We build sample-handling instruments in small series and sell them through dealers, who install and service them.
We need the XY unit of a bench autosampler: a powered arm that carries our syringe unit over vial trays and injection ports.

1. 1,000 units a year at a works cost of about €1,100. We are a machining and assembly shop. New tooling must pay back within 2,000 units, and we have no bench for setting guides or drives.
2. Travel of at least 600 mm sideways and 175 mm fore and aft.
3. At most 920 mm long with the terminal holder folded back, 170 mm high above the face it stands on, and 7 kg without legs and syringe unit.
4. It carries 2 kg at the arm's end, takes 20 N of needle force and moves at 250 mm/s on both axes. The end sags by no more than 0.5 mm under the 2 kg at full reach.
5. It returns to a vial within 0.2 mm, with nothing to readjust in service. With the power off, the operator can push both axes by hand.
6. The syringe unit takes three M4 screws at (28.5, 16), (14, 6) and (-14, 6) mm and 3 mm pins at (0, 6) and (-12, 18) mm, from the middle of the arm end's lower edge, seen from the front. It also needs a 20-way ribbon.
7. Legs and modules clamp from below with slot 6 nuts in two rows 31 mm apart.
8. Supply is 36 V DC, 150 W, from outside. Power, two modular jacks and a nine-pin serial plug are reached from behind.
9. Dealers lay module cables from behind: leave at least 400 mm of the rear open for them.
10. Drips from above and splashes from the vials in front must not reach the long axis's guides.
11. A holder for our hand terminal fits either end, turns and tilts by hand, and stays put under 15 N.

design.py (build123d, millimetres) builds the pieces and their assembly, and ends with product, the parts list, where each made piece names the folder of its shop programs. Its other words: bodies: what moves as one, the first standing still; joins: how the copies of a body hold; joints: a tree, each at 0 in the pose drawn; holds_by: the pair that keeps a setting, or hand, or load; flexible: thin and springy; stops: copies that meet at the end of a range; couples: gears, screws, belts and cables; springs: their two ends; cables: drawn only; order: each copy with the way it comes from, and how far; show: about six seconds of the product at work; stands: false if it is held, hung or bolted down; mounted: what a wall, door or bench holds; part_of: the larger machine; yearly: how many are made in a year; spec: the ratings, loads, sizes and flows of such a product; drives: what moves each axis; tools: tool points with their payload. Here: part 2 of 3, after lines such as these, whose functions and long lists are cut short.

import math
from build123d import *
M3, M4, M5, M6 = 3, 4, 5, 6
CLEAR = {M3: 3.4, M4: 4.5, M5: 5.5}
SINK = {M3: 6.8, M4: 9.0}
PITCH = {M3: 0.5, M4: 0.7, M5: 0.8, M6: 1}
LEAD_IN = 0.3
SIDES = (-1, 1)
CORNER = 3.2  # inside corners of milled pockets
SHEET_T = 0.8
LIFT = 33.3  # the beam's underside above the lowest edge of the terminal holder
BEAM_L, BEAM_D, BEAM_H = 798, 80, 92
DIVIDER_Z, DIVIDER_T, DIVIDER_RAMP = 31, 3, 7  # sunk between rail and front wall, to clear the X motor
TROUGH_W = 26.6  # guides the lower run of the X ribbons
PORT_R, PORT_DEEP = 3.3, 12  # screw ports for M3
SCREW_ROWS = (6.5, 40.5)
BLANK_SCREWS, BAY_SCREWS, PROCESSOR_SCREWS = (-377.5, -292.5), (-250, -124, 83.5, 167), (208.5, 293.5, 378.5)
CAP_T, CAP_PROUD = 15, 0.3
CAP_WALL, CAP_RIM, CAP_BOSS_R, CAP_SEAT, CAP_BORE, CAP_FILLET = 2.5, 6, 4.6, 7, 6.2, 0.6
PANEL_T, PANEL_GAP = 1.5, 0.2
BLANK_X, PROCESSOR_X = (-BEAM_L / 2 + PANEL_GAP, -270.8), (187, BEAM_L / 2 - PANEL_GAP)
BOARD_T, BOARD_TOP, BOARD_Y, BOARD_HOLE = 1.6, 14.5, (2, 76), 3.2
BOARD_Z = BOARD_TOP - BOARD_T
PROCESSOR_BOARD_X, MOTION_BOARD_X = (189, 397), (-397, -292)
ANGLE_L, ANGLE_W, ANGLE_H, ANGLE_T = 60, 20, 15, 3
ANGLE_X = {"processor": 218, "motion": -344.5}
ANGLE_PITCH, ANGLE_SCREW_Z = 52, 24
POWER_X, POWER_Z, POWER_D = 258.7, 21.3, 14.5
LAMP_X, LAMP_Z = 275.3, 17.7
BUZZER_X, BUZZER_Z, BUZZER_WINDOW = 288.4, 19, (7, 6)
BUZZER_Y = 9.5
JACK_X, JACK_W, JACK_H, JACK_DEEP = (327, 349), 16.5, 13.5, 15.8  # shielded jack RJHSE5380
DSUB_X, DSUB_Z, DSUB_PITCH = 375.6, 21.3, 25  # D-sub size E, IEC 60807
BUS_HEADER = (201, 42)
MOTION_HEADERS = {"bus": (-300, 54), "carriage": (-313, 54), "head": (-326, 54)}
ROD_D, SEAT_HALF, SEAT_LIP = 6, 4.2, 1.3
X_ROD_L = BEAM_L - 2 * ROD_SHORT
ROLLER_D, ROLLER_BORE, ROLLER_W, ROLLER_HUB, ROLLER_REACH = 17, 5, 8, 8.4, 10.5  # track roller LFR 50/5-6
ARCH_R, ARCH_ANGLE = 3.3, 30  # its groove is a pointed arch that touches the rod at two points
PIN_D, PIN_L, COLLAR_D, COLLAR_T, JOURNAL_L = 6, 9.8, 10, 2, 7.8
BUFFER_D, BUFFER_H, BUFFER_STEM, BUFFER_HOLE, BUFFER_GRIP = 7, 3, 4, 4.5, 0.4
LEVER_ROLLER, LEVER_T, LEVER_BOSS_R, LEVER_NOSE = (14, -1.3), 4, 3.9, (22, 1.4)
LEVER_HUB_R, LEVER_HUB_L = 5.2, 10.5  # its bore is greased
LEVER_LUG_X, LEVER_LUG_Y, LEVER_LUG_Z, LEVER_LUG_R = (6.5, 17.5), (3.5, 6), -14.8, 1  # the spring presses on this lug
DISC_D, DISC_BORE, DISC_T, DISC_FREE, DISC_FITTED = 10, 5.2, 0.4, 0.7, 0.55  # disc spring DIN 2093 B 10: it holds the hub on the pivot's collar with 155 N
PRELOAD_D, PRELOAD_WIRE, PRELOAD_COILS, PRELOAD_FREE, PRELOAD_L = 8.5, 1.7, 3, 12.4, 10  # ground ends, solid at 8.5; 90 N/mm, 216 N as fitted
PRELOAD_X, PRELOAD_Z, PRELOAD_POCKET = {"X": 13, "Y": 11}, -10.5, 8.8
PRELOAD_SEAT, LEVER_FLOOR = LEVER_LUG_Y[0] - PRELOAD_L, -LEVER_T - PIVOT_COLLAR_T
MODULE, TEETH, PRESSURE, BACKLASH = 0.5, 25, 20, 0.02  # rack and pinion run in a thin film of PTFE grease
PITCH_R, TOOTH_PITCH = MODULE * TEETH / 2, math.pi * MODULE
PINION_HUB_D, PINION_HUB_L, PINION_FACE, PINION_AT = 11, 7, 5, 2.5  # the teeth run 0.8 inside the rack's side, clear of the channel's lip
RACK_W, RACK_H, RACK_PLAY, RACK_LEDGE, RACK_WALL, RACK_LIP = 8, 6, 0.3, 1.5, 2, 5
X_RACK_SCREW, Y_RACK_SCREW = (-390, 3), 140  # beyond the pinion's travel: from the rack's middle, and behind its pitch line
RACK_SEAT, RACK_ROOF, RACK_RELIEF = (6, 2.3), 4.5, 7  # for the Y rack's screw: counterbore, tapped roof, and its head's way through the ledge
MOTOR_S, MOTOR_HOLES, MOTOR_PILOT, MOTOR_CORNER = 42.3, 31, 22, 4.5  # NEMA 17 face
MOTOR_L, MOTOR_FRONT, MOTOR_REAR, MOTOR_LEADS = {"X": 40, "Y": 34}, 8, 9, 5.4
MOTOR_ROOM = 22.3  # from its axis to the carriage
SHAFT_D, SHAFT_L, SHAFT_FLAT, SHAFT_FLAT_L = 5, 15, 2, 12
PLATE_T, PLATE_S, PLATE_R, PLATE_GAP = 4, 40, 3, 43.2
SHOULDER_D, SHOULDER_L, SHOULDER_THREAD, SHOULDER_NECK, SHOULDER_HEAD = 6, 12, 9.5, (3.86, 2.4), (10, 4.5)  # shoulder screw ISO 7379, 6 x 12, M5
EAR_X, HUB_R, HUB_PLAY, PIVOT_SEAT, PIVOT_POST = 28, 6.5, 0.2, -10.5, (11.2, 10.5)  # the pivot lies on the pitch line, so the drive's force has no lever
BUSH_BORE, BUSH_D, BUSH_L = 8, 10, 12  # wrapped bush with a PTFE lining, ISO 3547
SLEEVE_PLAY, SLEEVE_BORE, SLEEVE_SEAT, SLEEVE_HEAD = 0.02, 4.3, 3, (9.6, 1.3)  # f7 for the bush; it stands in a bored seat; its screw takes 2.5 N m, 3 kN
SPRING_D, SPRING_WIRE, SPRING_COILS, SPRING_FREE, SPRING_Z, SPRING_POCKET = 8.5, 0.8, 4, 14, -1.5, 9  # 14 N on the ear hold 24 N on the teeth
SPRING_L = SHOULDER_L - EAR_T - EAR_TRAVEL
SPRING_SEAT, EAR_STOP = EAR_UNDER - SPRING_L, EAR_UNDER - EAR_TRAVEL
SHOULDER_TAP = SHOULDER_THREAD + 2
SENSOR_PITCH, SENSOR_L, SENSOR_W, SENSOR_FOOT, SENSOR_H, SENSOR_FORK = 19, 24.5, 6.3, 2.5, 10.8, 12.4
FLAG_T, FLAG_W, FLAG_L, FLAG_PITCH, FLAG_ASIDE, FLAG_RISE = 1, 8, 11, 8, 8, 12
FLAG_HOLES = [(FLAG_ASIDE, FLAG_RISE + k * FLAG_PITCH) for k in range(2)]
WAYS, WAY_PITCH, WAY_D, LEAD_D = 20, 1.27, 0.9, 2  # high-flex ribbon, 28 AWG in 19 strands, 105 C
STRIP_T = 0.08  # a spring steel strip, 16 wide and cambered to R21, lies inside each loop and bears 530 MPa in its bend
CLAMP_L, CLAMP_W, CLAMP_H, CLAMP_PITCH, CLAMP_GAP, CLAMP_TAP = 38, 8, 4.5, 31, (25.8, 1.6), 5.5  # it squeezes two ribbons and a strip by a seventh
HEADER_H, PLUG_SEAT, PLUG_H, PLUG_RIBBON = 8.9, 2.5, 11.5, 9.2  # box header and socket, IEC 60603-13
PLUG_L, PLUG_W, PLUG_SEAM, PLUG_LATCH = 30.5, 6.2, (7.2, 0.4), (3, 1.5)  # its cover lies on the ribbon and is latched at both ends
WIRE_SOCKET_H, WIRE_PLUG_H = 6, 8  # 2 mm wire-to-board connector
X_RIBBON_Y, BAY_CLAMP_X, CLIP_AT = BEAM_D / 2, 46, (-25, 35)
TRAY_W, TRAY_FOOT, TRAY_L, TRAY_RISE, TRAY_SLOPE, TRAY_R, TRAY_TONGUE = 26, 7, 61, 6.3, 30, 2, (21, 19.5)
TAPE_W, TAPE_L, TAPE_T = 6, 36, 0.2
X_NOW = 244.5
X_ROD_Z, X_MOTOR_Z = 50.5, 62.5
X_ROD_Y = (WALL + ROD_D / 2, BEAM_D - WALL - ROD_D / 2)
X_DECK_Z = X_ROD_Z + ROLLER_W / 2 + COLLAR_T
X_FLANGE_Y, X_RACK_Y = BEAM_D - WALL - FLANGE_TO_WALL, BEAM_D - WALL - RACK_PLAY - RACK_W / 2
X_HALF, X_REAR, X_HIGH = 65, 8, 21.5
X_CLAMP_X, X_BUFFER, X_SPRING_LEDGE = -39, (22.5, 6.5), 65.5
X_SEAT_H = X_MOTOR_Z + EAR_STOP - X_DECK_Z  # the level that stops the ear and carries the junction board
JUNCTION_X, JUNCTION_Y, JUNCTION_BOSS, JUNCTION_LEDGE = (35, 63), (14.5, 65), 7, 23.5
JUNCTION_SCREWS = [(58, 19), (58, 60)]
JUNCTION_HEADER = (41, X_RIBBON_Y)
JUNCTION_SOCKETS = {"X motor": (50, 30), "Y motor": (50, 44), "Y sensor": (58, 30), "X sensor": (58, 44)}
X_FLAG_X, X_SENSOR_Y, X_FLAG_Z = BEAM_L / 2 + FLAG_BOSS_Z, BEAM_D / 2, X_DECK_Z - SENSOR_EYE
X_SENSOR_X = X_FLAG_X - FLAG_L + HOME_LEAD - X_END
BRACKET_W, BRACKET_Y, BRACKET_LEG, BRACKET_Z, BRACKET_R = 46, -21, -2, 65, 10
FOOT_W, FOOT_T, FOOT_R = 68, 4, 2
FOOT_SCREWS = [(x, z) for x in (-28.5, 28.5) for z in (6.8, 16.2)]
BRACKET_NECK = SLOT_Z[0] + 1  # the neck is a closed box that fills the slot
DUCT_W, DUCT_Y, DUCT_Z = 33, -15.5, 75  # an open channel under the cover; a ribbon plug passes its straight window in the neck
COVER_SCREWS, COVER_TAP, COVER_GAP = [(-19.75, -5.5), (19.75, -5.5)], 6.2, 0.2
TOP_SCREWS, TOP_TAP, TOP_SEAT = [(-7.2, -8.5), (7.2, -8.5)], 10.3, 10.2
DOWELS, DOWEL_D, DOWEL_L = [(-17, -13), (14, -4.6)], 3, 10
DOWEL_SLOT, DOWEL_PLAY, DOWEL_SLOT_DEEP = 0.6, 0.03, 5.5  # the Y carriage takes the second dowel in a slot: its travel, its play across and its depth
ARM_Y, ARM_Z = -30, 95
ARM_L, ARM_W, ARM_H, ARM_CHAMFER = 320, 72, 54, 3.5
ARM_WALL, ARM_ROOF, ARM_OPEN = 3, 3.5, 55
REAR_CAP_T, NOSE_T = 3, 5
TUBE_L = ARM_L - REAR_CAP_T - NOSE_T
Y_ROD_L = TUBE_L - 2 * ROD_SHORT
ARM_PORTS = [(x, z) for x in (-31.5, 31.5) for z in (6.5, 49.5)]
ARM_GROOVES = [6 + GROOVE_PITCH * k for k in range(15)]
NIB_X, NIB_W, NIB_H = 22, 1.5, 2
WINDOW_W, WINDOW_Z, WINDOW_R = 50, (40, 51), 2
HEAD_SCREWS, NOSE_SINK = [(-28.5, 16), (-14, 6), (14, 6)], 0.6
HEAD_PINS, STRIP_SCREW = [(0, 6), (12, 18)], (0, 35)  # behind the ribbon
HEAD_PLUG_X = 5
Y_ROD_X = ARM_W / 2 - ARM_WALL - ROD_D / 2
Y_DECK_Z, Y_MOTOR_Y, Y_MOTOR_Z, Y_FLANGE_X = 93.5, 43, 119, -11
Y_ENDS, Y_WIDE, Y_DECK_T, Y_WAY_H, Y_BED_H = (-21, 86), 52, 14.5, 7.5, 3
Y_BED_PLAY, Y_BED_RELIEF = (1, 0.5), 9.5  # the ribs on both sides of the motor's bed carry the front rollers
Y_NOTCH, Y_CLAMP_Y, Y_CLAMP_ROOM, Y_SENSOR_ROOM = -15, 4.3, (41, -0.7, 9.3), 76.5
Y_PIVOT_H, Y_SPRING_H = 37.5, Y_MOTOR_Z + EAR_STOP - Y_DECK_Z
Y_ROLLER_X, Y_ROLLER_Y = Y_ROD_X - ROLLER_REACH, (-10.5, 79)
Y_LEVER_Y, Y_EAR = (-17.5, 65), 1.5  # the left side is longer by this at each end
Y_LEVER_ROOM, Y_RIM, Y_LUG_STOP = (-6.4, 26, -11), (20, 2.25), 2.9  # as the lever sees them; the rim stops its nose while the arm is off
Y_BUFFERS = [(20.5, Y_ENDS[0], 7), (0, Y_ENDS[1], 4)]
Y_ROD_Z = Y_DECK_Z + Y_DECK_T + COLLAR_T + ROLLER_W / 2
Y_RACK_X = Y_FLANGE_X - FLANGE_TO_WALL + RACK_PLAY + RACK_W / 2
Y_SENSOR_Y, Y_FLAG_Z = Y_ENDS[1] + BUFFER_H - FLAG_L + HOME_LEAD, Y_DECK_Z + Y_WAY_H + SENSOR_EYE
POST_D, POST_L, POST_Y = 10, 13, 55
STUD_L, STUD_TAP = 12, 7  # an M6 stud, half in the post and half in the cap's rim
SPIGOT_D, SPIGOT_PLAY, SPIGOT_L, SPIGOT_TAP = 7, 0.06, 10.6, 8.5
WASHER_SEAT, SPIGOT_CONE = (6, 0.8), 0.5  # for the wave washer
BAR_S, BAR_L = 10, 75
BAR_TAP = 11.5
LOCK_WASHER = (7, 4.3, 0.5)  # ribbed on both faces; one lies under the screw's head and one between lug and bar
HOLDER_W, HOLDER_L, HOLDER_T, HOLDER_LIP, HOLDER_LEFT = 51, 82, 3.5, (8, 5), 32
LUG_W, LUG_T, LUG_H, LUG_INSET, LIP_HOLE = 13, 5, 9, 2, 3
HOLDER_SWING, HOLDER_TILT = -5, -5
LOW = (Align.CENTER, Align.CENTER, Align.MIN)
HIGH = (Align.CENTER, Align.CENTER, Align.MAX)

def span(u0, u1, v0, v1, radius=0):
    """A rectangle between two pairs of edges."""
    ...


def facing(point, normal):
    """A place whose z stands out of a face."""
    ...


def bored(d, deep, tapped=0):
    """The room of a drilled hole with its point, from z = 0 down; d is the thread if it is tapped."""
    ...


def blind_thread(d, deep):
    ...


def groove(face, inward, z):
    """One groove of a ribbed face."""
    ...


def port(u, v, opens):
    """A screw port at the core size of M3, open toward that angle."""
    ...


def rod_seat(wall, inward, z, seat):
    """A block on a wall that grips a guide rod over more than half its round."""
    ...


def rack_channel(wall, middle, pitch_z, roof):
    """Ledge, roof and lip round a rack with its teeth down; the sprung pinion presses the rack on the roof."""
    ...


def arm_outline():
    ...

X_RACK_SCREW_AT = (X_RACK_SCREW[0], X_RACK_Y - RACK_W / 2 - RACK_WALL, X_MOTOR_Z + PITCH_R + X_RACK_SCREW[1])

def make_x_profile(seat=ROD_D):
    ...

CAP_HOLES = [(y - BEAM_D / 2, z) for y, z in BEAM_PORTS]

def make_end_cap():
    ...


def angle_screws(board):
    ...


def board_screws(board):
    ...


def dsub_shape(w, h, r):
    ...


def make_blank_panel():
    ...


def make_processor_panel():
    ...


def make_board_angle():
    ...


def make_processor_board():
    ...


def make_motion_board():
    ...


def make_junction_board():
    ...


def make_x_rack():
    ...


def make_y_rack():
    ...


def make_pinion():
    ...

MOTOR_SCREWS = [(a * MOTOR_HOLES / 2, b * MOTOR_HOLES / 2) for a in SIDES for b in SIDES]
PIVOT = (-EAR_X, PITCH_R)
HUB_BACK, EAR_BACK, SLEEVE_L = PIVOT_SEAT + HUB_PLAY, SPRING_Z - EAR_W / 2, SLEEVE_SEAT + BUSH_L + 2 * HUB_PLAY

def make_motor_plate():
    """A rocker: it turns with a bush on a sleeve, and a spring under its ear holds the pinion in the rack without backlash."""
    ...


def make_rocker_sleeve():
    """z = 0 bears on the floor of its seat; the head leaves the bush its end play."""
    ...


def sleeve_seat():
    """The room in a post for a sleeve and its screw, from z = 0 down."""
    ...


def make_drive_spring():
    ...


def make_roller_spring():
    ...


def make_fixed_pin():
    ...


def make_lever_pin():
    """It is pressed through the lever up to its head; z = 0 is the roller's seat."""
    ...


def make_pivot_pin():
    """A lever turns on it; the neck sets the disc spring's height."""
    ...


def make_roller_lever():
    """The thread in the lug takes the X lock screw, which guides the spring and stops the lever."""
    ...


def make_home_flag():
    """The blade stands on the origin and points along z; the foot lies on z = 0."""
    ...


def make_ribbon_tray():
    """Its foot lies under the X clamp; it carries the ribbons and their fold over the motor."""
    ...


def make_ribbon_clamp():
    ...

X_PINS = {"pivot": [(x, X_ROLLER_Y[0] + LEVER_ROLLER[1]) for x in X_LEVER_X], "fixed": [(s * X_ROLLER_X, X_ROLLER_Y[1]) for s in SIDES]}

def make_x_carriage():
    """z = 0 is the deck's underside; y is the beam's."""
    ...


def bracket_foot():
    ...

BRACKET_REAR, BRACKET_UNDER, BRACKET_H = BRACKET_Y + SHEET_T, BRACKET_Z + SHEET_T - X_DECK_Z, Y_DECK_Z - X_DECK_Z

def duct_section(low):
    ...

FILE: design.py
def make_bracket():
    """z = 0 is the underside of its foot; y is the beam's. The head ribbon comes through the neck and is laid in from behind."""
    foot = X_REAR - FOOT_T
    with BuildPart() as p:
        with BuildSketch(Plane.YZ) as side:
            add(span(BRACKET_REAR, BRACKET_LEG, BRACKET_UNDER, BRACKET_H))
            fillet(side.vertices().group_by(Axis.X)[0].sort_by(Axis.Y)[0], BRACKET_R)
            add(span(BRACKET_LEG, foot, BRACKET_NECK - X_DECK_Z, X_HIGH))
        extrude(amount=BRACKET_W / 2, both=True)
        extrude(Plane.XZ.offset(-X_REAR) * bracket_foot(), amount=FOOT_T)
        for start, low in ((X_REAR, BRACKET_UNDER), (BRACKET_LEG, 0)):
            extrude(Plane.XZ.offset(-start) * duct_section(low), amount=start - BRACKET_Y, mode=Mode.SUBTRACT)
        extrude(span(-DUCT_W / 2, DUCT_W / 2, BRACKET_Y, DUCT_Y), amount=BRACKET_H, mode=Mode.SUBTRACT)
        with Locations(*[facing((x, foot, z), (0, -1, 0)) for x, z in FOOT_SCREWS]):
            CounterSinkHole(CLEAR[M4] / 2, SINK[M4] / 2, FOOT_T, 90)
        with Locations(*[(x, y, BRACKET_H) for x, y in TOP_SCREWS]):
            add(blind_thread(M5, TOP_TAP), mode=Mode.SUBTRACT)
        with Locations(*[(x, y, BRACKET_H) for x, y in DOWELS]):
            add(bored(DOWEL_D, DOWEL_L / 2 + 1), mode=Mode.SUBTRACT)
        with Locations(*[facing((x, y, BRACKET_UNDER), (0, 0, -1)) for x, y in COVER_SCREWS]):
            add(blind_thread(M3, COVER_TAP), mode=Mode.SUBTRACT)
    return p.part


COVER_END, COVER_H = BRACKET_LEG - COVER_GAP, Y_DECK_Z - COVER_GAP - BRACKET_Z


def make_bracket_cover():
    """z = 0 is its underside; y is the beam's."""
    with BuildPart() as p:
        with BuildSketch(Plane.YZ) as bent:
            add(span(BRACKET_Y, COVER_END, 0, COVER_H))
            add(span(BRACKET_REAR, COVER_END, SHEET_T, COVER_H), mode=Mode.SUBTRACT)
            fillet(bent.vertices().filter_by(lambda v: math.dist((v.X, v.Y), (BRACKET_REAR, SHEET_T)) < 0.01), BRACKET_R)
            fillet(bent.vertices().filter_by(lambda v: math.dist((v.X, v.Y), (BRACKET_Y, 0)) < 0.01), BRACKET_R + SHEET_T)
        extrude(amount=BRACKET_W / 2, both=True)
        with Locations(*COVER_SCREWS):
            Hole(CLEAR[M3] / 2)
    return p.part


Y_PINS = {"pivot": [(LEVER_ROLLER[1] - Y_ROLLER_X, y) for y in Y_LEVER_Y], "fixed": [(Y_ROLLER_X, y) for y in Y_ROLLER_Y]}
Y_LEVER_PLACES, Y_RECESS = [Location(pivot, 90) for pivot in Y_PINS["pivot"]], Y_DECK_T + COLLAR_T + LEVER_FLOOR
Y_PRELOADS = [(x - PRELOAD_SEAT, y + PRELOAD_X["Y"], Y_DECK_T + COLLAR_T + PRELOAD_Z) for x, y in Y_PINS["pivot"]]  # the floors of the springs' pockets
Y_SENSOR_SCREWS = [(s * SENSOR_PITCH / 2, Y_SENSOR_Y) for s in SIDES]
Y_CLAMP_SCREWS = [(s * CLAMP_PITCH / 2, Y_CLAMP_Y) for s in SIDES]
Y_PIVOT = (Y_FLANGE_X - PIVOT_SEAT, Y_MOTOR_Y + EAR_X, Y_MOTOR_Z + PITCH_R - Y_DECK_Z)
Y_SPRING = (Y_FLANGE_X - SPRING_Z, Y_MOTOR_Y - EAR_X, Y_MOTOR_Z + SPRING_SEAT - Y_DECK_Z)
# The slot points to the first dowel, so it squares the arm whatever the distance between the two.
DOWEL_SLOT_ENDS = [tuple(b + s * DOWEL_SLOT / 2 * (b - a) / math.dist(*DOWELS) for a, b in zip(*DOWELS)) for s in SIDES]
POST_HALF = EAR_X - MOTOR_ROOM - 0.2
Y_POSTS = {Y_PIVOT_H: (Y_PIVOT[0], Y_PIVOT[0] + PIVOT_POST[1], Y_PIVOT[1] - POST_HALF, Y_PIVOT[1] + POST_HALF),
           Y_SPRING_H: (Y_SPRING[0] - POST_HALF, Y_SPRING[0] + POST_HALF, Y_SPRING[1] - POST_HALF, Y_SPRING[1] + POST_HALF)}


def y_carriage_plan():
    """The head ribbon comes up in the rear notch; the levers' lugs hang in those of the left side."""
    half = TROUGH_W / 2
    with BuildSketch(mode=Mode.PRIVATE) as s:
        add(span(-Y_WIDE / 2, Y_WIDE / 2, *Y_ENDS, 1))
        add(span(-Y_WIDE / 2, 0, Y_ENDS[0] - Y_EAR, Y_ENDS[1] + Y_EAR, 1))
        add(span(-half, half, Y_ENDS[1], Y_ENDS[1] + TROUGH_W, 2 * CORNER), mode=Mode.SUBTRACT)
        add(span(-half, half, Y_ENDS[0] - TROUGH_W, Y_NOTCH, CORNER), mode=Mode.SUBTRACT)
        with Locations(*Y_LEVER_PLACES):
            add(span(LEVER_LUG_X[0] - CORNER, LEVER_LUG_X[1] + CORNER, Y_LUG_STOP, Y_LUG_STOP + 3 * CORNER, CORNER), mode=Mode.SUBTRACT)
    return s.sketch


def y_lever_rooms():
    """A sunk field for each lever, which leaves a rim beside its nose."""
    back, front, inner = Y_LEVER_ROOM
    with BuildSketch(mode=Mode.PRIVATE) as s:
        with Locations(*Y_LEVER_PLACES):
            add(span(back, Y_RIM[0], inner, LEVER_LUG_Y[1] + CORNER, CORNER))
            add(span(0, front, inner, Y_RIM[1], CORNER))
    return s.sketch


def y_carriage_ways():
    """Sunk between the rollers: the ribbon's way with its clamp, and the sensor's seat."""
    half = TROUGH_W / 2
    with BuildSketch(mode=Mode.PRIVATE) as s:
        add(span(-half, half, Y_ENDS[0] - 2 * CORNER, Y_CLAMP_Y, CORNER))
        add(span(-Y_CLAMP_ROOM[0] / 2, Y_CLAMP_ROOM[0] / 2, *Y_CLAMP_ROOM[1:], CORNER))
        add(span(-half, half, Y_SENSOR_ROOM, Y_ENDS[1] + 2 * CORNER, CORNER))
    return s.sketch


def y_carriage_bed():
    """The motor's bed, the groove for the leads and the seat of the bracket's screws."""
    left, right = Y_FLANGE_X - PLATE_T - Y_BED_PLAY[0], Y_FLANGE_X + MOTOR_L["Y"] + Y_BED_PLAY[1]
    with BuildSketch(mode=Mode.PRIVATE) as s:
        add(span(left, right, Y_MOTOR_Y - MOTOR_ROOM, Y_MOTOR_Y + MOTOR_ROOM, CORNER))
        add(span(right - Y_BED_RELIEF, right, Y_MOTOR_Y - MOTOR_ROOM - CORNER, Y_MOTOR_Y + MOTOR_ROOM + CORNER, CORNER))
        add(span(-CORNER, CORNER, Y_ENDS[0], Y_MOTOR_Y))
        with Locations((0, TOP_SCREWS[0][1])):
            SlotCenterToCenter(2 * TOP_SCREWS[1][0], TOP_SEAT)
    return s.sketch


def make_y_carriage():
    """z = 0 is its underside; y is the beam's."""
    with BuildPart() as p:
        extrude(y_carriage_plan(), amount=Y_DECK_T)
        for sunk, floor in ((y_lever_rooms(), Y_RECESS), (y_carriage_ways(), Y_WAY_H), (y_carriage_bed(), Y_BED_H)):
            extrude(Plane.XY.offset(floor) * sunk, amount=Y_DECK_T, dir=(0, 0, 1), mode=Mode.SUBTRACT)
        for high, edges in Y_POSTS.items():
            extrude(span(*edges), amount=high)
        with Locations(*TOP_SCREWS):
            Hole(CLEAR[M5] / 2)
        with Locations(facing((*DOWELS[0], 0), (0, 0, -1))):
            add(bored(DOWEL_D, DOWEL_L / 2 + 1), mode=Mode.SUBTRACT)
        with BuildSketch():
            SlotCenterPoint(DOWELS[1], DOWEL_SLOT_ENDS[1], DOWEL_D + DOWEL_PLAY)
        extrude(amount=DOWEL_SLOT_DEEP, mode=Mode.SUBTRACT)
        with Locations(*Y_PINS["pivot"], *Y_PINS["fixed"]):
            Hole(PIN_D / 2)
        with Locations(*[facing(floor, (-1, 0, 0)) for floor in Y_PRELOADS]):
            Cylinder(PRELOAD_POCKET / 2, 2 * PRELOAD_L, align=LOW, mode=Mode.SUBTRACT)
        with Locations(*Y_SENSOR_SCREWS, *Y_CLAMP_SCREWS):
            Hole(M3 / 2)
        with Locations(Y_SPRING):
            Cylinder(SPRING_POCKET / 2, SPRING_L, align=LOW, mode=Mode.SUBTRACT)
            add(blind_thread(M5, SHOULDER_TAP), mode=Mode.SUBTRACT)
        with Locations(facing(Y_PIVOT, (-1, 0, 0))):
            add(sleeve_seat(), mode=Mode.SUBTRACT)
        with Locations(*[facing(point, (0, s, 0)) for s, point in zip(SIDES, Y_BUFFERS)]):
            add(bored(BUFFER_STEM, BUFFER_HOLE), mode=Mode.SUBTRACT)
    return p.part


# ---------------------------------------------------------------- arm
def arm_section(seat=ROD_D):
    inner, rod = ARM_W / 2 - ARM_WALL, Y_ROD_Z - ARM_Z
    with BuildSketch(mode=Mode.PRIVATE) as s:
        add(span(-ARM_W / 2, ARM_W / 2, 0, ARM_H))
        add(span(-inner, inner, rod - SEAT_HALF, ARM_H - ARM_ROOF), mode=Mode.SUBTRACT)
        add(span(-ARM_OPEN / 2, ARM_OPEN / 2, -1, rod), mode=Mode.SUBTRACT)  # the carriage reaches in from below
        for side in SIDES:
            add(rod_seat(side * inner, -side, rod, seat))
            add(span(side * NIB_X - NIB_W / 2, side * NIB_X + NIB_W / 2, ARM_H - ARM_ROOF - NIB_H, ARM_H - 1, 0.6))  # ribbon guides
        add(rack_channel(-inner, Y_RACK_X, Y_MOTOR_Z + PITCH_R - ARM_Z, RACK_ROOF))
        for x, z in ARM_PORTS:
            upper = z > ARM_H / 2
            if upper:
                add(span(x - PORT_R, x + PORT_R, z - PORT_R, z + PORT_R, 1))
            add(port(x, z, 90 + math.copysign(90 + 45 * upper, x)), mode=Mode.SUBTRACT)
        add(arm_outline(), mode=Mode.INTERSECT)
        for side in SIDES:
            for z in ARM_GROOVES:
                groove(side * ARM_W / 2, -side, z)
    return s.sketch


Y_RACK_THREAD = (Y_RACK_X, Y_RACK_SCREW, Y_MOTOR_Z + PITCH_R - MODULE + RACK_H - ARM_Z)


def make_y_profile(seat=ROD_D):
    with BuildPart() as p:
        extrude(Plane.XZ * arm_section(seat), amount=TUBE_L / 2, both=True)
        with Locations(Y_RACK_THREAD):
            Cylinder(M3 / 2, RACK_ROOF, align=LOW, mode=Mode.SUBTRACT)
            Cylinder(RACK_RELIEF / 2, RACK_H + RACK_PLAY + RACK_WALL, align=HIGH, mode=Mode.SUBTRACT)
        with Locations(*[facing((x, s * TUBE_L / 2, z), (0, s, 0)) for s in SIDES for x, z in ARM_PORTS]):
            Cylinder(M3 / 2, PORT_DEEP, align=HIGH, mode=Mode.SUBTRACT)
    return p.part


def arm_end(thickness):
    """A plate that closes the arm: z = 0 lies on the profile."""
    with BuildPart() as p:
        extrude(arm_outline(), amount=thickness)
        with Locations(*[(x, z, thickness) for x, z in ARM_PORTS]):
            CounterSinkHole(CLEAR[M3] / 2, SINK[M3] / 2, counter_sink_angle=90)
    return p.part


def make_arm_cap():
    return arm_end(REAR_CAP_T)


# The nose plate is seen from the front, so its x runs against the arm's.
NOSE_THREADS = {M4: [(-x, z) for x, z in HEAD_SCREWS],
                M3: [STRIP_SCREW, *[(-x, Y_FLAG_Z + y - ARM_Z) for x, y in FLAG_HOLES]]}
NOSE_PINS = [(-x, z) for x, z in HEAD_PINS]


def make_nose_plate():
    """The face that the syringe unit bolts to."""
    with BuildPart() as p:
        add(arm_end(NOSE_T))
        extrude(span(-WINDOW_W / 2, WINDOW_W / 2, *WINDOW_Z, WINDOW_R), amount=NOSE_T, mode=Mode.SUBTRACT)
        for d, places in NOSE_THREADS.items():
            with Locations(*places):
                Hole(d / 2)
        with Locations(*NOSE_PINS):
            Hole(DOWEL_D / 2)
        face = p.faces().sort_by(Axis.Z)[-1]
        chamfer(face.outer_wire().edges() + face.inner_wires().sort_by(SortBy.LENGTH)[-1].edges(), LEAD_IN)
        for d, places in ((M4, NOSE_THREADS[M4]), (DOWEL_D, NOSE_PINS)):
            with Locations(*[(x, z, NOSE_T) for x, z in places]):
                CounterSinkHole(d / 2, d / 2 + NOSE_SINK, counter_sink_angle=90)
    return p.part


# ---------------------------------------------------------------- terminal holder
def make_holder_post():
    """z = 0 bears on the end cap."""
    spigot, straight = SPIGOT_D - SPIGOT_PLAY, SPIGOT_L - WASHER_SEAT[1] - SPIGOT_CONE
    with BuildPart() as p:
        Cylinder(POST_D / 2, POST_L, align=HIGH)
        with Locations((0, 0, -POST_L)):
            Cylinder(spigot / 2, straight, align=HIGH)
            Cylinder(WASHER_SEAT[0] / 2, SPIGOT_L, align=HIGH)
        with Locations((0, 0, -POST_L - straight)):
            Cone(WASHER_SEAT[0] / 2, spigot / 2, SPIGOT_CONE, align=HIGH)
        add(blind_thread(M6, STUD_TAP), mode=Mode.SUBTRACT)
        with Locations(facing((0, 0, -POST_L - SPIGOT_L), (0, 0, -1))):
            add(blind_thread(M4, SPIGOT_TAP), mode=Mode.SUBTRACT)
    return p.part


def make_holder_bar():
    """It turns about z and points to -y."""
    with BuildPart() as p:
        extrude(span(-BAR_S / 2, BAR_S / 2, BAR_S / 2 - BAR_L, BAR_S / 2), amount=BAR_S / 2, both=True)
        Hole(SPIGOT_D / 2)
        with Locations(facing((0, BAR_S / 2 - BAR_L, 0), (0, -1, 0))):
            add(blind_thread(M4, BAR_TAP), mode=Mode.SUBTRACT)
    return p.part


HOLDER_TOP = BAR_S / 2 - LUG_H


def holder_section():
    left, under = -HOLDER_LEFT, HOLDER_TOP - HOLDER_T
    with BuildSketch(mode=Mode.PRIVATE) as s:
        add(span(left, left + HOLDER_W, under, HOLDER_TOP))
        add(span(left, left + HOLDER_LIP[0], under - HOLDER_LIP[1], under))
        add(span(-LUG_W / 2, LUG_W / 2, HOLDER_TOP, BAR_S / 2))
        Circle(CLEAR[M4] / 2, mode=Mode.SUBTRACT)
        with Locations((left + HOLDER_LIP[0] / 2, under - HOLDER_LIP[1] + HOLDER_LIP[0] / 2)):
            Circle(LIP_HOLE / 2, mode=Mode.SUBTRACT)
    return s.sketch


def make_holder_plate():
    """It tilts about y; a screw with 3 kN of preload clamps the near lug to the bar."""
    with BuildPart() as p:
        extrude(Plane.XZ * holder_section(), amount=HOLDER_L)
        with BuildSketch(Plane.XY.offset(HOLDER_TOP)):
            add(span(-LUG_W, LUG_W, -LUG_T, LUG_T + LUG_INSET - HOLDER_L))
            add(span(-LUG_W, LUG_W, LUG_INSET - HOLDER_L, -HOLDER_L - 1))
        extrude(amount=2 * BAR_S, mode=Mode.SUBTRACT)
    return p.part


# ---------------------------------------------------------------- bought parts
HEADS = {"cap": lambda d: [({3: 2.75, 4: 3.5, 5: 4.25}[d], z) for z in (0, d)],
         "pan": lambda d: [(r * 0.93 * d, z * 0.8 * d) for r, z in ((1, 0), (1, 0.45), (0.85, 0.8), (0.57, 1))],
         "button": lambda d: [(r * 0.95 * d, z * 0.55 * d) for r, z in ((1, 0), (1, 0.15), (0.8, 0.62), (0.42, 1))],
         "sunk": lambda d: [(d / 2, -0.62 * d), (1.12 * d, 0)],
         "set": lambda d: [(d / 2, 0)]}


def screw(kind, d, length):
    head = HEADS[kind](d)
    neck = [] if head[0][0] == d / 2 else [(d / 2, 0)]
    with BuildPart() as p:
        with BuildSketch(Plane.XZ):
            Polygon((0, -length), (0.38 * d, -length), (d / 2, 0.12 * d - length), *neck, *head, (0, head[-1][1]), align=None)
        revolve(axis=Axis.Z)
        with BuildSketch(Plane.XY.offset(head[-1][1])):
            RegularPolygon((0.25 if kind == "set" else 0.33) * d, 6, major_radius=False)
        extrude(amount=-0.4 * d, mode=Mode.SUBTRACT)
    return p.part


def ring(outer, bore, thick):
    with BuildPart() as p:
        Cylinder(outer / 2, thick, align=LOW)
        if bore:
            Hole(bore / 2)
    return p.part


def hexagon(flats, bore, thick):
    with BuildPart() as p:
        with BuildSketch():
            RegularPolygon(flats / 2, 6, major_radius=False)
            Circle(bore / 2, mode=Mode.SUBTRACT)
        extrude(amount=thick)
    return p.part


def rod(d, length):
    with BuildPart() as p:
        Cylinder(d / 2, length, align=LOW)
        chamfer(p.edges().filter_by(GeomType.CIRCLE), LEAD_IN)
    return p.part


def make_roller_tyre():
    angle, shift = math.radians(ARCH_ANGLE), ARCH_R - ROD_D / 2 - 0.01
    with BuildPart() as p:
        with BuildSketch(Plane.XZ):
            add(span(0, ROLLER_D, 0, ROLLER_W))
            for s in SIDES:
                with Locations((ROLLER_REACH + shift * math.cos(angle), ROLLER_W / 2 + s * shift * math.sin(angle))):
                    Circle(ARCH_R, mode=Mode.INTERSECT)
        groove_room = revolve(axis=Axis.Z, mode=Mode.PRIVATE)
        with Locations((0, 0, ROLLER_W / 2)):
            Cylinder(ROLLER_D / 2, ROLLER_W - 1)
        add(groove_room, mode=Mode.SUBTRACT)
        Hole(ROLLER_HUB / 2 + 0.03)
    return p.part

def make_disc_spring():
    """Drawn unloaded."""
    with BuildPart() as p:
        with BuildSketch(Plane.XZ):
            Polygon((DISC_D / 2, 0), (DISC_D / 2, DISC_T), (DISC_BORE / 2, DISC_FREE), (DISC_BORE / 2, DISC_FREE - DISC_T), align=None)
        revolve(axis=Axis.Z)
    return p.part


def make_shoulder_screw():
    """The shoulder's end seats on z = 0."""
    with BuildPart() as p:
        Cylinder(M5 / 2, SHOULDER_THREAD, align=HIGH)
        chamfer(p.edges().filter_by(GeomType.CIRCLE).group_by(Axis.Z)[0], 0.5)
        Cylinder(M5, SHOULDER_NECK[1], align=HIGH, mode=Mode.SUBTRACT)
        Cylinder(SHOULDER_NECK[0] / 2, SHOULDER_NECK[1], align=HIGH)
        Cylinder(SHOULDER_D / 2 - 0.005, SHOULDER_L, align=LOW)
        with Locations((0, 0, SHOULDER_L)):
            Cylinder(SHOULDER_HEAD[0] / 2, SHOULDER_HEAD[1], align=LOW)
        with BuildSketch(Plane.XY.offset(SHOULDER_L + SHOULDER_HEAD[1])):
            RegularPolygon(1.5, 6, major_radius=False)
        extrude(amount=-2.4, mode=Mode.SUBTRACT)
    return p.part


def make_rocker_bush():
    with BuildPart() as p:
        Cylinder(BUSH_D / 2, BUSH_L, align=LOW)
        chamfer(p.edges().filter_by(GeomType.CIRCLE), 0.2)
        Hole(BUSH_BORE / 2)
    return p.part


def make_weld_stud():
    with BuildPart() as p:
        Cylinder(2.25, 0.8, align=LOW)
        Cylinder(M3 / 2, 8, align=LOW)
    return p.part


def make_buffer():
    with BuildPart() as p:
        Cylinder(BUFFER_D / 2, BUFFER_H, align=LOW)
        fillet(p.edges().group_by(Axis.Z)[-1], 1.5)
        Cylinder((BUFFER_STEM + BUFFER_GRIP) / 2, BUFFER_HOLE - 0.5, align=HIGH)
    return p.part


def motor_block(top, thick):
    with BuildPart(mode=Mode.PRIVATE) as p:
        with Locations((0, 0, top)):
            Box(MOTOR_S, MOTOR_S, thick, align=HIGH)
        chamfer(p.edges().filter_by(Axis.Z), MOTOR_CORNER)
    return p.part


def motor_caps(axis):
    """The flange lies on z = 0; the lead leaves the rear cap toward -y."""
    with BuildPart() as p:
        add(motor_block(0, MOTOR_FRONT))
        add(motor_block(MOTOR_REAR - MOTOR_L[axis], MOTOR_REAR))
        Cylinder(MOTOR_PILOT / 2, 2, align=LOW)
        with Locations((0, 0, 2)):
            Cylinder(SHAFT_D / 2 + 0.05, MOTOR_FRONT + 1, align=HIGH, mode=Mode.SUBTRACT)
        with Locations(*MOTOR_SCREWS):
            Cylinder(M3 / 2, 4.5, align=HIGH, mode=Mode.SUBTRACT)
    return p.part


def motor_stator(axis):
    return motor_block(-MOTOR_FRONT, MOTOR_L[axis] - MOTOR_FRONT - MOTOR_REAR)


def make_motor_shaft():
    with BuildPart() as p:
        with Locations((0, 0, SHAFT_L)):
            Cylinder(SHAFT_D / 2 - 0.005, SHAFT_L + MOTOR_FRONT - 1.2, align=HIGH)
        chamfer(p.edges().filter_by(GeomType.CIRCLE).group_by(Axis.Z)[-1], LEAD_IN)
        with Locations((SHAFT_FLAT + SHAFT_D / 2, 0, SHAFT_L)):
            Box(SHAFT_D, SHAFT_D, SHAFT_FLAT_L, align=HIGH, mode=Mode.SUBTRACT)
    return p.part


def make_home_sensor():
    """A slotted light barrier; the flag passes along y."""
    with BuildPart() as p:
        Box(SENSOR_L, SENSOR_W, SENSOR_FOOT, align=LOW)
        Box(SENSOR_FORK, SENSOR_W, SENSOR_H, align=LOW)
        with Locations((0, 0, SENSOR_H)):
            Box(3.1, SENSOR_W, 7.5, align=HIGH, mode=Mode.SUBTRACT)
        with GridLocations(SENSOR_PITCH, 0, 2, 1):
            Hole(1.65)
    return p.part


def make_ribbon_header():
    """The pins run along y; the keyway is in the -x wall."""
    with BuildPart() as p:
        Box(8.9, 33.1, HEADER_H, align=LOW)
        with Locations((0, 0, PLUG_SEAT)):
            Box(6.3, 30.6, HEADER_H, align=LOW, mode=Mode.SUBTRACT)
            with Locations((-4, 0)):
                Box(4, 4.2, HEADER_H, align=LOW, mode=Mode.SUBTRACT)
    return p.part


def make_ribbon_plug():
    with BuildPart() as p:
        Box(PLUG_W, PLUG_L, PLUG_H, align=LOW)
        with BuildSketch(Plane.XY.offset(PLUG_SEAM[0])):  # the seam under the cover
            Rectangle(PLUG_W, PLUG_L)
            Rectangle(PLUG_W - 2 * PLUG_SEAM[1], PLUG_L - 2 * PLUG_SEAM[1], mode=Mode.SUBTRACT)
        extrude(amount=PLUG_SEAM[1], mode=Mode.SUBTRACT)
        with Locations(*[(0, s * (PLUG_L - PLUG_LATCH[1]) / 2, 0) for s in SIDES]):
            Box(*PLUG_LATCH, PLUG_H + PLUG_LATCH[1], align=LOW)
        with Locations((-3.5, 0)):
            Box(1, 3.8, 6, align=LOW)
        with GridLocations(2.54, 2.54, 2, WAYS // 2):
            Box(1.3, 1.3, 5, align=LOW, mode=Mode.SUBTRACT)
    return p.part


def make_wire_socket():
    with BuildPart() as p:
        Box(4.5, 9.9, WIRE_SOCKET_H, align=LOW)
        with Locations((0, 0, 1.5)):
            Box(3.4, 8.8, WIRE_SOCKET_H, align=LOW, mode=Mode.SUBTRACT)
            with Locations((-2, 0)):
                Box(2, 5, WIRE_SOCKET_H, align=LOW, mode=Mode.SUBTRACT)
    return p.part


def make_wire_plug():
    with BuildPart() as p:
        with Locations((0, 0, 1.5)):
            Box(3.42, 8.82, WIRE_PLUG_H - 1.5, align=LOW)
            with Locations((-1.9, 0)):
                Box(0.6, 4.8, WIRE_PLUG_H - 1.5, align=LOW)
    return p.part


def make_ribbon_clip():
    """It sticks on by z = 0; the ribbon passes along x."""
    with BuildPart() as p:
        Box(14, 30, 4.6, align=LOW)
        with Locations((0, 2, 0.8)):
            Box(14, 30, 2.8, align=LOW, mode=Mode.SUBTRACT)
    return p.part


def make_lead_clip():
    """It sticks on by z = 0; the lead passes along x."""
    with BuildPart() as p:
        Box(10, 10, 0.8, align=LOW)
        Box(5, 5, 4, align=LOW)
        with Locations((0, 1.5, 0.8)):
            Box(5, 5, LEAD_D + 0.1, align=LOW, mode=Mode.SUBTRACT)
    return p.part


def make_ribbon_tape():
    """It holds the head ribbon down on the tray's tongue, beside its fold; the ribbon passes along x."""
    half, high = CLAMP_GAP[0] / 2, 3 * WAY_D
    with BuildPart() as p:
        with BuildSketch(Plane.YZ):
            add(span(-TAPE_L / 2, TAPE_L / 2, 0, TAPE_T))
            add(span(-half - TAPE_T, half + TAPE_T, 0, high + TAPE_T))
            add(span(-half, half, 0, high), mode=Mode.SUBTRACT)
        extrude(amount=TAPE_W / 2, both=True)
    return p.part


# Sockets of the processor panel: z = 0 stands on the board, y = 0 is the panel's outer face.
def make_power_socket():
    axis = facing((0, 0.3, POWER_Z - BOARD_TOP), (0, -1, 0))
    with BuildPart() as p:
        extrude(span(-7.5, 7.5, PANEL_T + 0.5, 18), amount=14.5)
        with Locations(axis):
            Cylinder(6.7, 3, align=HIGH)
        with BuildSketch(Plane(axis)):
            Circle(5.3)
            Circle(4.4, mode=Mode.SUBTRACT)
            with GridLocations(4.2, 3.6, 2, 2):
                Circle(0.8)
        extrude(amount=-9, mode=Mode.SUBTRACT)
    return p.part


def make_jack_shield():
    with BuildPart() as p:
        extrude(span(-JACK_W / 2, JACK_W / 2, -0.5, JACK_DEEP - 0.5), amount=JACK_H)
        with BuildSketch(Plane.XZ.offset(0.5)):
            add(span(-6.1, 6.1, 3.4, JACK_H - 1.6))
            add(span(-3.3, 3.3, 1, 4))
        extrude(amount=-1, mode=Mode.SUBTRACT)
        with Locations((0, 0, 0.3)):
            add(extrude(span(0.3 - JACK_W / 2, JACK_W / 2 - 0.3, -0.2, JACK_DEEP - 0.8), amount=JACK_H - 0.6, mode=Mode.PRIVATE), mode=Mode.SUBTRACT)
    return p.part


def make_jack_body():
    with BuildPart() as p:
        extrude(Pos(0, 0, 0.3) * span(0.3 - JACK_W / 2, JACK_W / 2 - 0.3, -0.2, JACK_DEEP - 0.8), amount=JACK_H - 0.6)
        with BuildSketch(Plane.XZ.offset(0.5)):  # 8P8C mouth, IEC 60603-7
            add(span(-5.95, 5.95, 4.4, JACK_H - 1.9))
            add(span(-3.1, 3.1, 2.8, 5))
            add(span(-2, 2, 1.3, 3))
        extrude(amount=-13, mode=Mode.SUBTRACT)
    return p.part


DSUB_FACE = Plane.XZ.offset(-PANEL_T).shift_origin((0, PANEL_T, DSUB_Z - BOARD_TOP))


def make_dsub_shell():
    with BuildPart() as p:
        with BuildSketch(DSUB_FACE):
            RectangleRounded(30.8, 12.5, 1)
            with GridLocations(DSUB_PITCH, 0, 2, 1):
                Circle(M3 / 2, mode=Mode.SUBTRACT)
        extrude(amount=-0.5)
        extrude(DSUB_FACE * dsub_shape(17.3, 9.2, 2.6), amount=5.9)
        extrude(DSUB_FACE.offset(-0.5) * dsub_shape(16.4, 8.3, 2.2), amount=7, mode=Mode.SUBTRACT)
    return p.part


def make_dsub_body():
    pins = [(2.77 * k, 1.42) for k in range(-2, 3)] + [(2.77 * (k + 0.5), -1.42) for k in range(-2, 2)]
    with BuildPart() as p:
        extrude(span(-15.4, 15.4, PANEL_T + 0.5, 14), amount=13)
        extrude(DSUB_FACE.offset(-0.5) * dsub_shape(16.4, 8.3, 2.2), amount=1)
        with BuildSketch(DSUB_FACE):
            with Locations(*pins):
                Circle(0.5)
        extrude(amount=5)
        with BuildSketch(DSUB_FACE):
            with GridLocations(DSUB_PITCH, 0, 2, 1):
                Circle(M3 / 2)
        extrude(amount=-6, mode=Mode.SUBTRACT)
    return p.part


def make_jack_screw():
    with BuildPart() as p:
        add(hexagon(4.75, 2.4, 4.8))
        Cylinder(M3 / 2, 6, align=HIGH)
    return p.part


def make_lamp():
    with BuildPart() as p:
        extrude(span(-2.3, 2.3, PANEL_T + 1.5, 9), amount=6.4)
        with Locations(facing((0, 1, LAMP_Z - BOARD_TOP), (0, -1, 0))):
            Cylinder(1.5, 3, align=HIGH)
            Sphere(1.5)
    return p.part


# ---------------------------------------------------------------- places
BEAM = Pos(0, 0, LIFT)
CARRIAGE = BEAM * Pos(X_NOW, 0, 0)
X_DECK = CARRIAGE * Pos(0, 0, X_DECK_Z)
Y_DECK = CARRIAGE * Pos(0, 0, Y_DECK_Z)
ARM = CARRIAGE * Pos(0, ARM_Y, ARM_Z)
TUBE = ARM * Pos(0, REAR_CAP_T + TUBE_L / 2, 0)
REAR, FRONT, DOWN, UP, LEFT, RIGHT = (0, -1, 0), (0, 1, 0), (0, 0, -1), (0, 0, 1), (-1, 0, 0), (1, 0, 0)
CAPS = [BEAM * Plane((s * BEAM_L / 2, BEAM_D / 2, 0), (0, s, 0), (s, 0, 0)).location for s in (1, -1)]
ARM_ENDS = [TUBE * Plane((0, s * TUBE_L / 2, 0), (-s, 0, 0), (0, s, 0)).location for s in SIDES]
DRIVES = {"X": CARRIAGE * Plane((0, X_FLANGE_Y, X_MOTOR_Z), LEFT, FRONT).location,
          "Y": CARRIAGE * Plane((Y_FLANGE_X, Y_MOTOR_Y, Y_MOTOR_Z), REAR, LEFT).location}
MOTORS = {"X": DRIVES["X"] * Rot(0, 0, -90), "Y": DRIVES["Y"] * Rot(0, 0, 90)}
PIVOTS = [at * Pos(*PIVOT, PIVOT_SEAT - SLEEVE_SEAT) for at in DRIVES.values()]
SPRINGS = [at * facing((EAR_X, SPRING_SEAT, SPRING_Z), (0, 1, 0)) for at in DRIVES.values()]
# Each pinion is turned as far as it has rolled from its rack's middle gap.
ROLLED = {"X": X_NOW, "Y": Y_MOTOR_Y - (ARM_Y + REAR_CAP_T + TUBE_L / 2)}
ROTORS = {axis: at * Rot(0, 0, 90 - math.degrees(ROLLED[axis] / PITCH_R)) for axis, at in DRIVES.items()}
X_RACK = BEAM * Pos(0, X_RACK_Y, X_MOTOR_Z + PITCH_R) * Rot(180, 0, 0)
Y_RACK = TUBE * Pos(Y_RACK_X, 0, Y_MOTOR_Z + PITCH_R - ARM_Z) * Rot(180, 0, 90)
FIXED_PINS = [X_DECK * Pos(x, y, 0) * Rot(180, 0, 0) for x, y in X_PINS["fixed"]] + [Y_DECK * Pos(x, y, Y_DECK_T) for x, y in Y_PINS["fixed"]]
LEVERS = ([X_DECK * Plane((x, y, -COLLAR_T), RIGHT, DOWN).location for x, y in X_PINS["pivot"]]
          + [Y_DECK * Pos(0, 0, Y_DECK_T + COLLAR_T) * at for at in Y_LEVER_PLACES])
PRELOADS = [at * facing((PRELOAD_X[axis], PRELOAD_SEAT, PRELOAD_Z), (0, 1, 0)) for at, axis in zip(LEVERS, "XXYY")]
DISCS = [at * Pos(0, 0, LEVER_HUB_L - LEVER_T) for at in LEVERS]
FIXED_SEATS, LEVER_SEATS = [at * Pos(0, 0, COLLAR_T) for at in FIXED_PINS], [at * Pos(*LEVER_ROLLER, 0) for at in LEVERS]
ROLLERS = LEVER_SEATS[:2] + FIXED_SEATS[:2] + LEVER_SEATS[2:] + FIXED_SEATS[2:]
SENSORS = [X_DECK * Plane((X_SENSOR_X, X_SENSOR_Y, 0), FRONT, DOWN).location, Y_DECK * Pos(0, Y_SENSOR_Y, Y_WAY_H)]
FLAGS = [BEAM * Plane((X_FLAG_X, X_SENSOR_Y, X_FLAG_Z), FRONT, LEFT).location, ARM * Plane((0, ARM_L - NOSE_T, Y_FLAG_Z - ARM_Z), RIGHT, REAR).location]
TRAY = X_DECK * Pos(X_CLAMP_X, X_RIBBON_Y, X_HIGH)
CLAMPS = [TRAY * Pos(0, 0, SHEET_T) * Rot(0, 0, 90), Y_DECK * Pos(0, Y_CLAMP_Y, Y_WAY_H), BEAM * Plane((BAY_CLAMP_X, X_RIBBON_Y, DIVIDER_Z), FRONT, DOWN).location]
LEAD_CLIP = CARRIAGE * Plane((Y_FLANGE_X + MOTOR_L["Y"], Y_MOTOR_Y, Y_MOTOR_Z + 9), FRONT, RIGHT).location
JUNCTION_Z = X_DECK_Z + X_SEAT_H
HEADERS = ([BEAM * Pos(*at, BOARD_TOP) for at in (BUS_HEADER, *MOTION_HEADERS.values())] + [CARRIAGE * Pos(*JUNCTION_HEADER, JUNCTION_Z + BOARD_T)])
WIRE_SOCKETS = [CARRIAGE * Pos(*at, JUNCTION_Z + BOARD_T) for at in JUNCTION_SOCKETS.values()]
STRIP_SEAT = ARM * facing((STRIP_SCREW[0], ARM_L - NOSE_T - STRIP_T, STRIP_SCREW[1]), REAR)  # the screws of strip and flag end inside the nose plate, clear of the head's face
HEAD_PLUG = ARM * Pos(HEAD_PLUG_X, ARM_L + 19, 6) * Rot(65, 0, 0) * Rot(0, 0, 90)
POST = BEAM * Pos((BEAM_L + CAP_T) / 2, POST_Y, 0)
BAR = POST * Pos(0, 0, -POST_L - BAR_S / 2) * Rot(0, 0, HOLDER_SWING)
HOLDER = BAR * Pos(0, BAR_S / 2 - BAR_L - LOCK_WASHER[2], 0) * Rot(0, HOLDER_TILT, 0)


def on_panel(x):
    return BEAM * Pos(x, 0, BOARD_TOP)


if __name__ == "__main__":
    pan8, cap6, cap10, cap16 = screw("pan", M3, 8), screw("cap", M3, 6), screw("cap", M3, 10), screw("cap", M3, 16)
    button5, button6, button8, button_top = screw("button", M3, 5), screw("button", M3, 6), screw("button", M3, 8), screw("button", M5, 12)
    sunk8, sunk12, sunk_foot = screw("sunk", M3, 8), screw("sunk", M3, 12), screw("sunk", M4, 10)
    set4, washer, nut, stud = screw("set", M3, 4), ring(7, 3.2, 0.5), hexagon(5.5, M3, 2.4), make_weld_stud()
    shoulder, spring, disc, lock_washer = make_shoulder_screw(), make_drive_spring(), make_disc_spring(), ring(*LOCK_WASHER)
    end_cap, angle, plate, pinion, shaft = make_end_cap(), make_board_angle(), make_motor_plate(), make_pinion(), make_motor_shaft()
    fixed_pin, hub, tyre = make_fixed_pin(), ring(ROLLER_HUB, ROLLER_BORE, ROLLER_W), make_roller_tyre()
    lever, lever_pin, pivot_pin, roller_spring = make_roller_lever(), make_lever_pin(), make_pivot_pin(), make_roller_spring()
    sleeve, bush, lock_screw, rocker_screw = make_rocker_sleeve(), make_rocker_bush(), screw("button", M3, 12), screw("button", M4, 25)
    x_rod, y_rod, dowel = rod(ROD_D, X_ROD_L), rod(ROD_D, Y_ROD_L), rod(DOWEL_D, DOWEL_L)
    sensor, flag, clamp, clip, buffer = make_home_sensor(), make_home_flag(), make_ribbon_clamp(), make_ribbon_clip(), make_buffer()
    header, plug, socket, wire_plug = make_ribbon_header(), make_ribbon_plug(), make_wire_socket(), make_wire_plug()
    shield, jack, jack_screw = make_jack_shield(), make_jack_body(), make_jack_screw()
    assembly = Compound(children=[
        BEAM * make_x_profile(),  # X profile-1
        *[BEAM * Pos(-X_ROD_L / 2, y, X_ROD_Z) * Rot(0, 90, 0) * x_rod for y in X_ROD_Y],  # X rod
        X_RACK * make_x_rack(),  # X rack-1
        BEAM * facing(X_RACK_SCREW_AT, REAR) * button8,  # Rack screw-1
        *[at * end_cap for at in CAPS],  # End cap
        *[at * Pos(x, y, CAP_SEAT) * cap16 for at in CAPS for x, y in CAP_HOLES],  # Cap screw
        BEAM * Pos(sum(BLANK_X) / 2, PANEL_T, 0) * Rot(90, 0, 0) * make_blank_panel(),  # Blank panel-1
        BEAM * Pos(sum(PROCESSOR_X) / 2, PANEL_T, 0) * Rot(90, 0, 0) * make_processor_panel(),  # Processor panel-1
        *[BEAM * facing((x, 0, z), REAR) * pan8 for x in BLANK_SCREWS + PROCESSOR_SCREWS for z in SCREW_ROWS],  # Panel screw
        *[BEAM * facing((x, PANEL_T, z), REAR) * pan8 for x in BAY_SCREWS for z in SCREW_ROWS],  # Panel screw
        *[BEAM * Pos(x, PANEL_T, BOARD_TOP) * angle for x in ANGLE_X.values()],  # Board angle
        *[BEAM * facing((x, 0, ANGLE_SCREW_Z), REAR) * pan8 for x in angle_screws("processor")],  # Angle screw
        *[BEAM * facing((x, PANEL_T, ANGLE_SCREW_Z), FRONT) * stud for x in angle_screws("motion")],  # Panel stud
        *[BEAM * facing((x, PANEL_T + ANGLE_T, ANGLE_SCREW_Z), FRONT) * nut for b in ANGLE_X for x in angle_screws(b)],  # Nut
        BEAM * Pos(PROCESSOR_BOARD_X[0], BOARD_Y[0], BOARD_Z) * make_processor_board(),  # Processor board-1
        BEAM * Pos(MOTION_BOARD_X[0], BOARD_Y[0], BOARD_Z) * make_motion_board(),  # Motion board-1
        *[BEAM * facing((x, y, BOARD_Z), DOWN) * button6 for b in ANGLE_X for x, y in board_screws(b)],  # Board screw
        on_panel(POWER_X) * make_power_socket(),  # Power socket-1
        on_panel(LAMP_X) * make_lamp(),  # Lamp-1
        on_panel(BUZZER_X) * Pos(0, BUZZER_Y, 0) * ring(12, 0, 8.5),  # Buzzer-1
        *[on_panel(x) * shield for x in JACK_X],  # Jack shield
        *[on_panel(x) * jack for x in JACK_X],  # Jack body
        on_panel(DSUB_X) * make_dsub_shell(),  # D-sub shell-1
        on_panel(DSUB_X) * make_dsub_body(),  # D-sub body-1
        *[BEAM * facing((DSUB_X + s * DSUB_PITCH / 2, 0, DSUB_Z), REAR) * jack_screw for s in SIDES],  # Jack screw
        *[at * header for at in HEADERS],  # Ribbon header
        *[at * Pos(0, 0, PLUG_SEAT) * plug for at in HEADERS],  # Ribbon plug
        HEAD_PLUG * plug,  # Ribbon plug-6
        BEAM * Pos(*CLIP_AT, DIVIDER_Z) * Rot(180, 0, 0) * clip,  # Ribbon clip-1
        ARM * Pos(0, ARM_L - 24, ARM_H - ARM_ROOF) * Rot(180, 0, 90) * clip,  # Ribbon clip-2
        STRIP_SEAT * Pos(0, 0, 0.5) * button5,  # Strip screw-1
        TRAY * make_ribbon_tray(),  # Ribbon tray-1
        TRAY * Pos(-X_CLAMP_X, -(TRAY_W / 2 + TRAY_TONGUE[1]) / 2, TRAY_RISE + SHEET_T) * Rot(0, 0, 90) * make_ribbon_tape(),  # Ribbon tape-1
        LEAD_CLIP * make_lead_clip(),  # Lead clip-1
        X_DECK * make_x_carriage(),  # X carriage-1
        X_DECK * make_bracket(),  # Bracket-1
        *[X_DECK * facing((x, X_REAR - FOOT_T, z), REAR) * sunk_foot for x, z in FOOT_SCREWS],  # Foot screw
        CARRIAGE * Pos(0, 0, BRACKET_Z) * make_bracket_cover(),  # Bracket cover-1
        *[CARRIAGE * facing((x, y, BRACKET_Z), DOWN) * button6 for x, y in COVER_SCREWS],  # Cover screw
        Y_DECK * make_y_carriage(),  # Y carriage-1
        *[Y_DECK * Pos(x, y, Y_BED_H) * button_top for x, y in TOP_SCREWS],  # Carriage screw
        *[CARRIAGE * Pos(x, y, Y_DECK_Z - DOWEL_L / 2) * dowel for x, y in DOWELS],  # Dowel
        *[at * fixed_pin for at in FIXED_PINS],  # Fixed pin
        *[at * Pos(0, 0, LEVER_FLOOR) * pivot_pin for at in LEVERS],  # Pivot pin
        *[at * lever for at in LEVERS],  # Roller lever
        *[at * lever_pin for at in LEVER_SEATS],  # Lever pin
        *[at * roller_spring for at in PRELOADS],  # Roller spring
        *[at * Pos(0, 0, LEVER_LUG_Y[1] - PRELOAD_SEAT) * lock_screw for at in PRELOADS[:2]],  # X lock screw
        *[at * hub for at in ROLLERS],  # Roller inner ring
        *[at * tyre for at in ROLLERS],  # Roller outer ring
        *[at * Pos(0, 0, ROLLER_W) * washer for at in ROLLERS],  # Washer
        *[at * Pos(0, 0, ROLLER_W + 0.5) * cap6 for at in ROLLERS],  # Roller screw
        *[at * disc for at in DISCS],  # Disc spring
        *[at * Pos(0, 0, DISC_FITTED) * washer for at in DISCS],  # Washer
        STRIP_SEAT * washer,  # Washer-13
        *[at * Pos(0, 0, DISC_FITTED + 0.5) * button6 for at in DISCS],  # Pin screw
        MOTORS["X"] * motor_caps("X"),  # X motor caps-1
        MOTORS["X"] * motor_stator("X"),  # X motor stator-1
        ROTORS["X"] * shaft,  # X motor shaft-1
        MOTORS["Y"] * motor_caps("Y"),  # Y motor caps-1
        MOTORS["Y"] * motor_stator("Y"),  # Y motor stator-1
        ROTORS["Y"] * shaft,  # Y motor shaft-1
        *[at * plate for at in DRIVES.values()],  # Motor plate
        *[at * Pos(x, y, PLATE_T) * sunk8 for at in DRIVES.values() for x, y in MOTOR_SCREWS],  # Motor screw
        *[at * Pos(*PIVOT, HUB_BACK) * bush for at in DRIVES.values()],  # Rocker bush
        *[at * sleeve for at in PIVOTS],  # Rocker sleeve
        *[at * Pos(0, 0, SLEEVE_L + SLEEVE_HEAD[1]) * rocker_screw for at in PIVOTS],  # Rocker screw
        *[at * shoulder for at in SPRINGS],  # Plate screw
        *[at * spring for at in SPRINGS],  # Drive spring
        *[at * Pos(0, 0, PINION_AT) * pinion for at in ROTORS.values()],  # Pinion
        *[at * facing((SHAFT_FLAT + 4, 0, PINION_AT + PINION_HUB_L / 2), (1, 0, 0)) * set4 for at in ROTORS.values()],  # Pinion screw
        *[at * sensor for at in SENSORS],  # Home sensor
        *[at * Pos(s * SENSOR_PITCH / 2, 0, SENSOR_FOOT) * cap10 for at in SENSORS for s in SIDES],  # Sensor screw
        *[at * flag for at in FLAGS],  # Home flag
        *[at * Pos(x, y, FLAG_T) * button5 for at in FLAGS for x, y in FLAG_HOLES],  # Flag screw
        *[at * clamp for at in CLAMPS],  # Ribbon clamp
        *[at * Pos(s * CLAMP_PITCH / 2, 0, CLAMP_H) * cap10 for at in CLAMPS for s in SIDES],  # Clamp screw
        CARRIAGE * Pos(JUNCTION_X[0], JUNCTION_Y[0], JUNCTION_Z) * make_junction_board(),  # Junction board-1
        *[CARRIAGE * Pos(x, y, JUNCTION_Z + BOARD_T) * button6 for x, y in JUNCTION_SCREWS],  # Board screw
        *[at * socket for at in WIRE_SOCKETS],  # Wire socket
        *[at * wire_plug for at in WIRE_SOCKETS],  # Wire plug
        *[X_DECK * facing((s * X_HALF, *X_BUFFER), (s, 0, 0)) * buffer for s in SIDES],  # Buffer
        *[Y_DECK * facing(point, (0, s, 0)) * buffer for s, point in zip(SIDES, Y_BUFFERS)],  # Buffer
        TUBE * make_y_profile(),  # Y profile-1
        *[TUBE * Pos(s * Y_ROD_X, Y_ROD_L / 2, Y_ROD_Z - ARM_Z) * Rot(90, 0, 0) * y_rod for s in SIDES],  # Y rod
        Y_RACK * make_y_rack(),  # Y rack-1
        Y_RACK * Pos(-Y_RACK_SCREW, 0, MODULE - RACK_SEAT[1]) * button8,  # Rack screw-2
        ARM_ENDS[0] * make_arm_cap(),  # Arm cap-1
        ARM_ENDS[1] * make_nose_plate(),  # Nose plate-1
        *[at * Pos(x, z, t) * sunk12 for at, t in zip(ARM_ENDS, (REAR_CAP_T, NOSE_T)) for x, z in ARM_PORTS],  # Arm screw
        POST * facing((0, 0, -STUD_L / 2), DOWN) * screw("set", M6, STUD_L),  # Post stud-1
        POST * make_holder_post(),  # Holder post-1
        BAR * make_holder_bar(),  # Holder bar-1
        BAR * facing((0, 0, -BAR_S / 2), DOWN) * ring(11, 6.4, 0.5),  # Wave washer-1
        POST * facing((0, 0, -POST_L - SPIGOT_L), DOWN) * ring(9, 4.3, 0.8),  # Swing washer-1
        POST * facing((0, 0, -POST_L - SPIGOT_L - 0.8), DOWN) * screw("button", M4, 8),  # Swing screw-1
        HOLDER * make_holder_plate(),  # Holder plate-1
        *[HOLDER * facing((0, y, 0), REAR) * lock_washer for y in (-LUG_T, LOCK_WASHER[2])],  # Tilt washer
        HOLDER * facing((0, -LUG_T - LOCK_WASHER[2], 0), REAR) * screw("button", M4, 16),  # Tilt screw-1
    ])

# ---------------------------------------------------------------- product
def at(place, *point):
    return [round(v, 3) for v in (place * Pos(*point)).position]


def way(place, *direction):
    return [round(v, 4) for v in (place * Pos(*direction)).position - place.position]


def copies(name, first, last=None):
    return [f"{name}-{k}" for k in range(first, (last or first) + 1)]


def thread(d, start, end, male=False):
    return {"male": male, "d": d, "pitch": PITCH[d], "from": list(start), "to": list(end)}


def made(name, material, finish, **more):
    return {name: {"folder": name.lower().replace(" ", "_"), "material": material, "finish": finish, **more}}


def put(names, source=None, travel=20):
    return {"put": names if isinstance(names, list) else [names], **({"from": list(source), "travel": travel} if source else {})}


CREAM, GREY, OFF_WHITE = "#dcd9c3 paint", "#c9cdc8 paint", "#dcdcd8 paint"
MOTOR_NAMES = {"X": "stepper motor 42 x 40, D shaft 5 x 15, 1.8 deg, 1.0 A, 0.40 N m", "Y": "stepper motor 42 x 34, D shaft 5 x 15, 1.8 deg, 0.8 A, 0.26 N m"}
ROLLER_NAME = "track roller ball bearing LFR 50/5-6, 5 x 17 x 8, groove for a 6 mm rod"
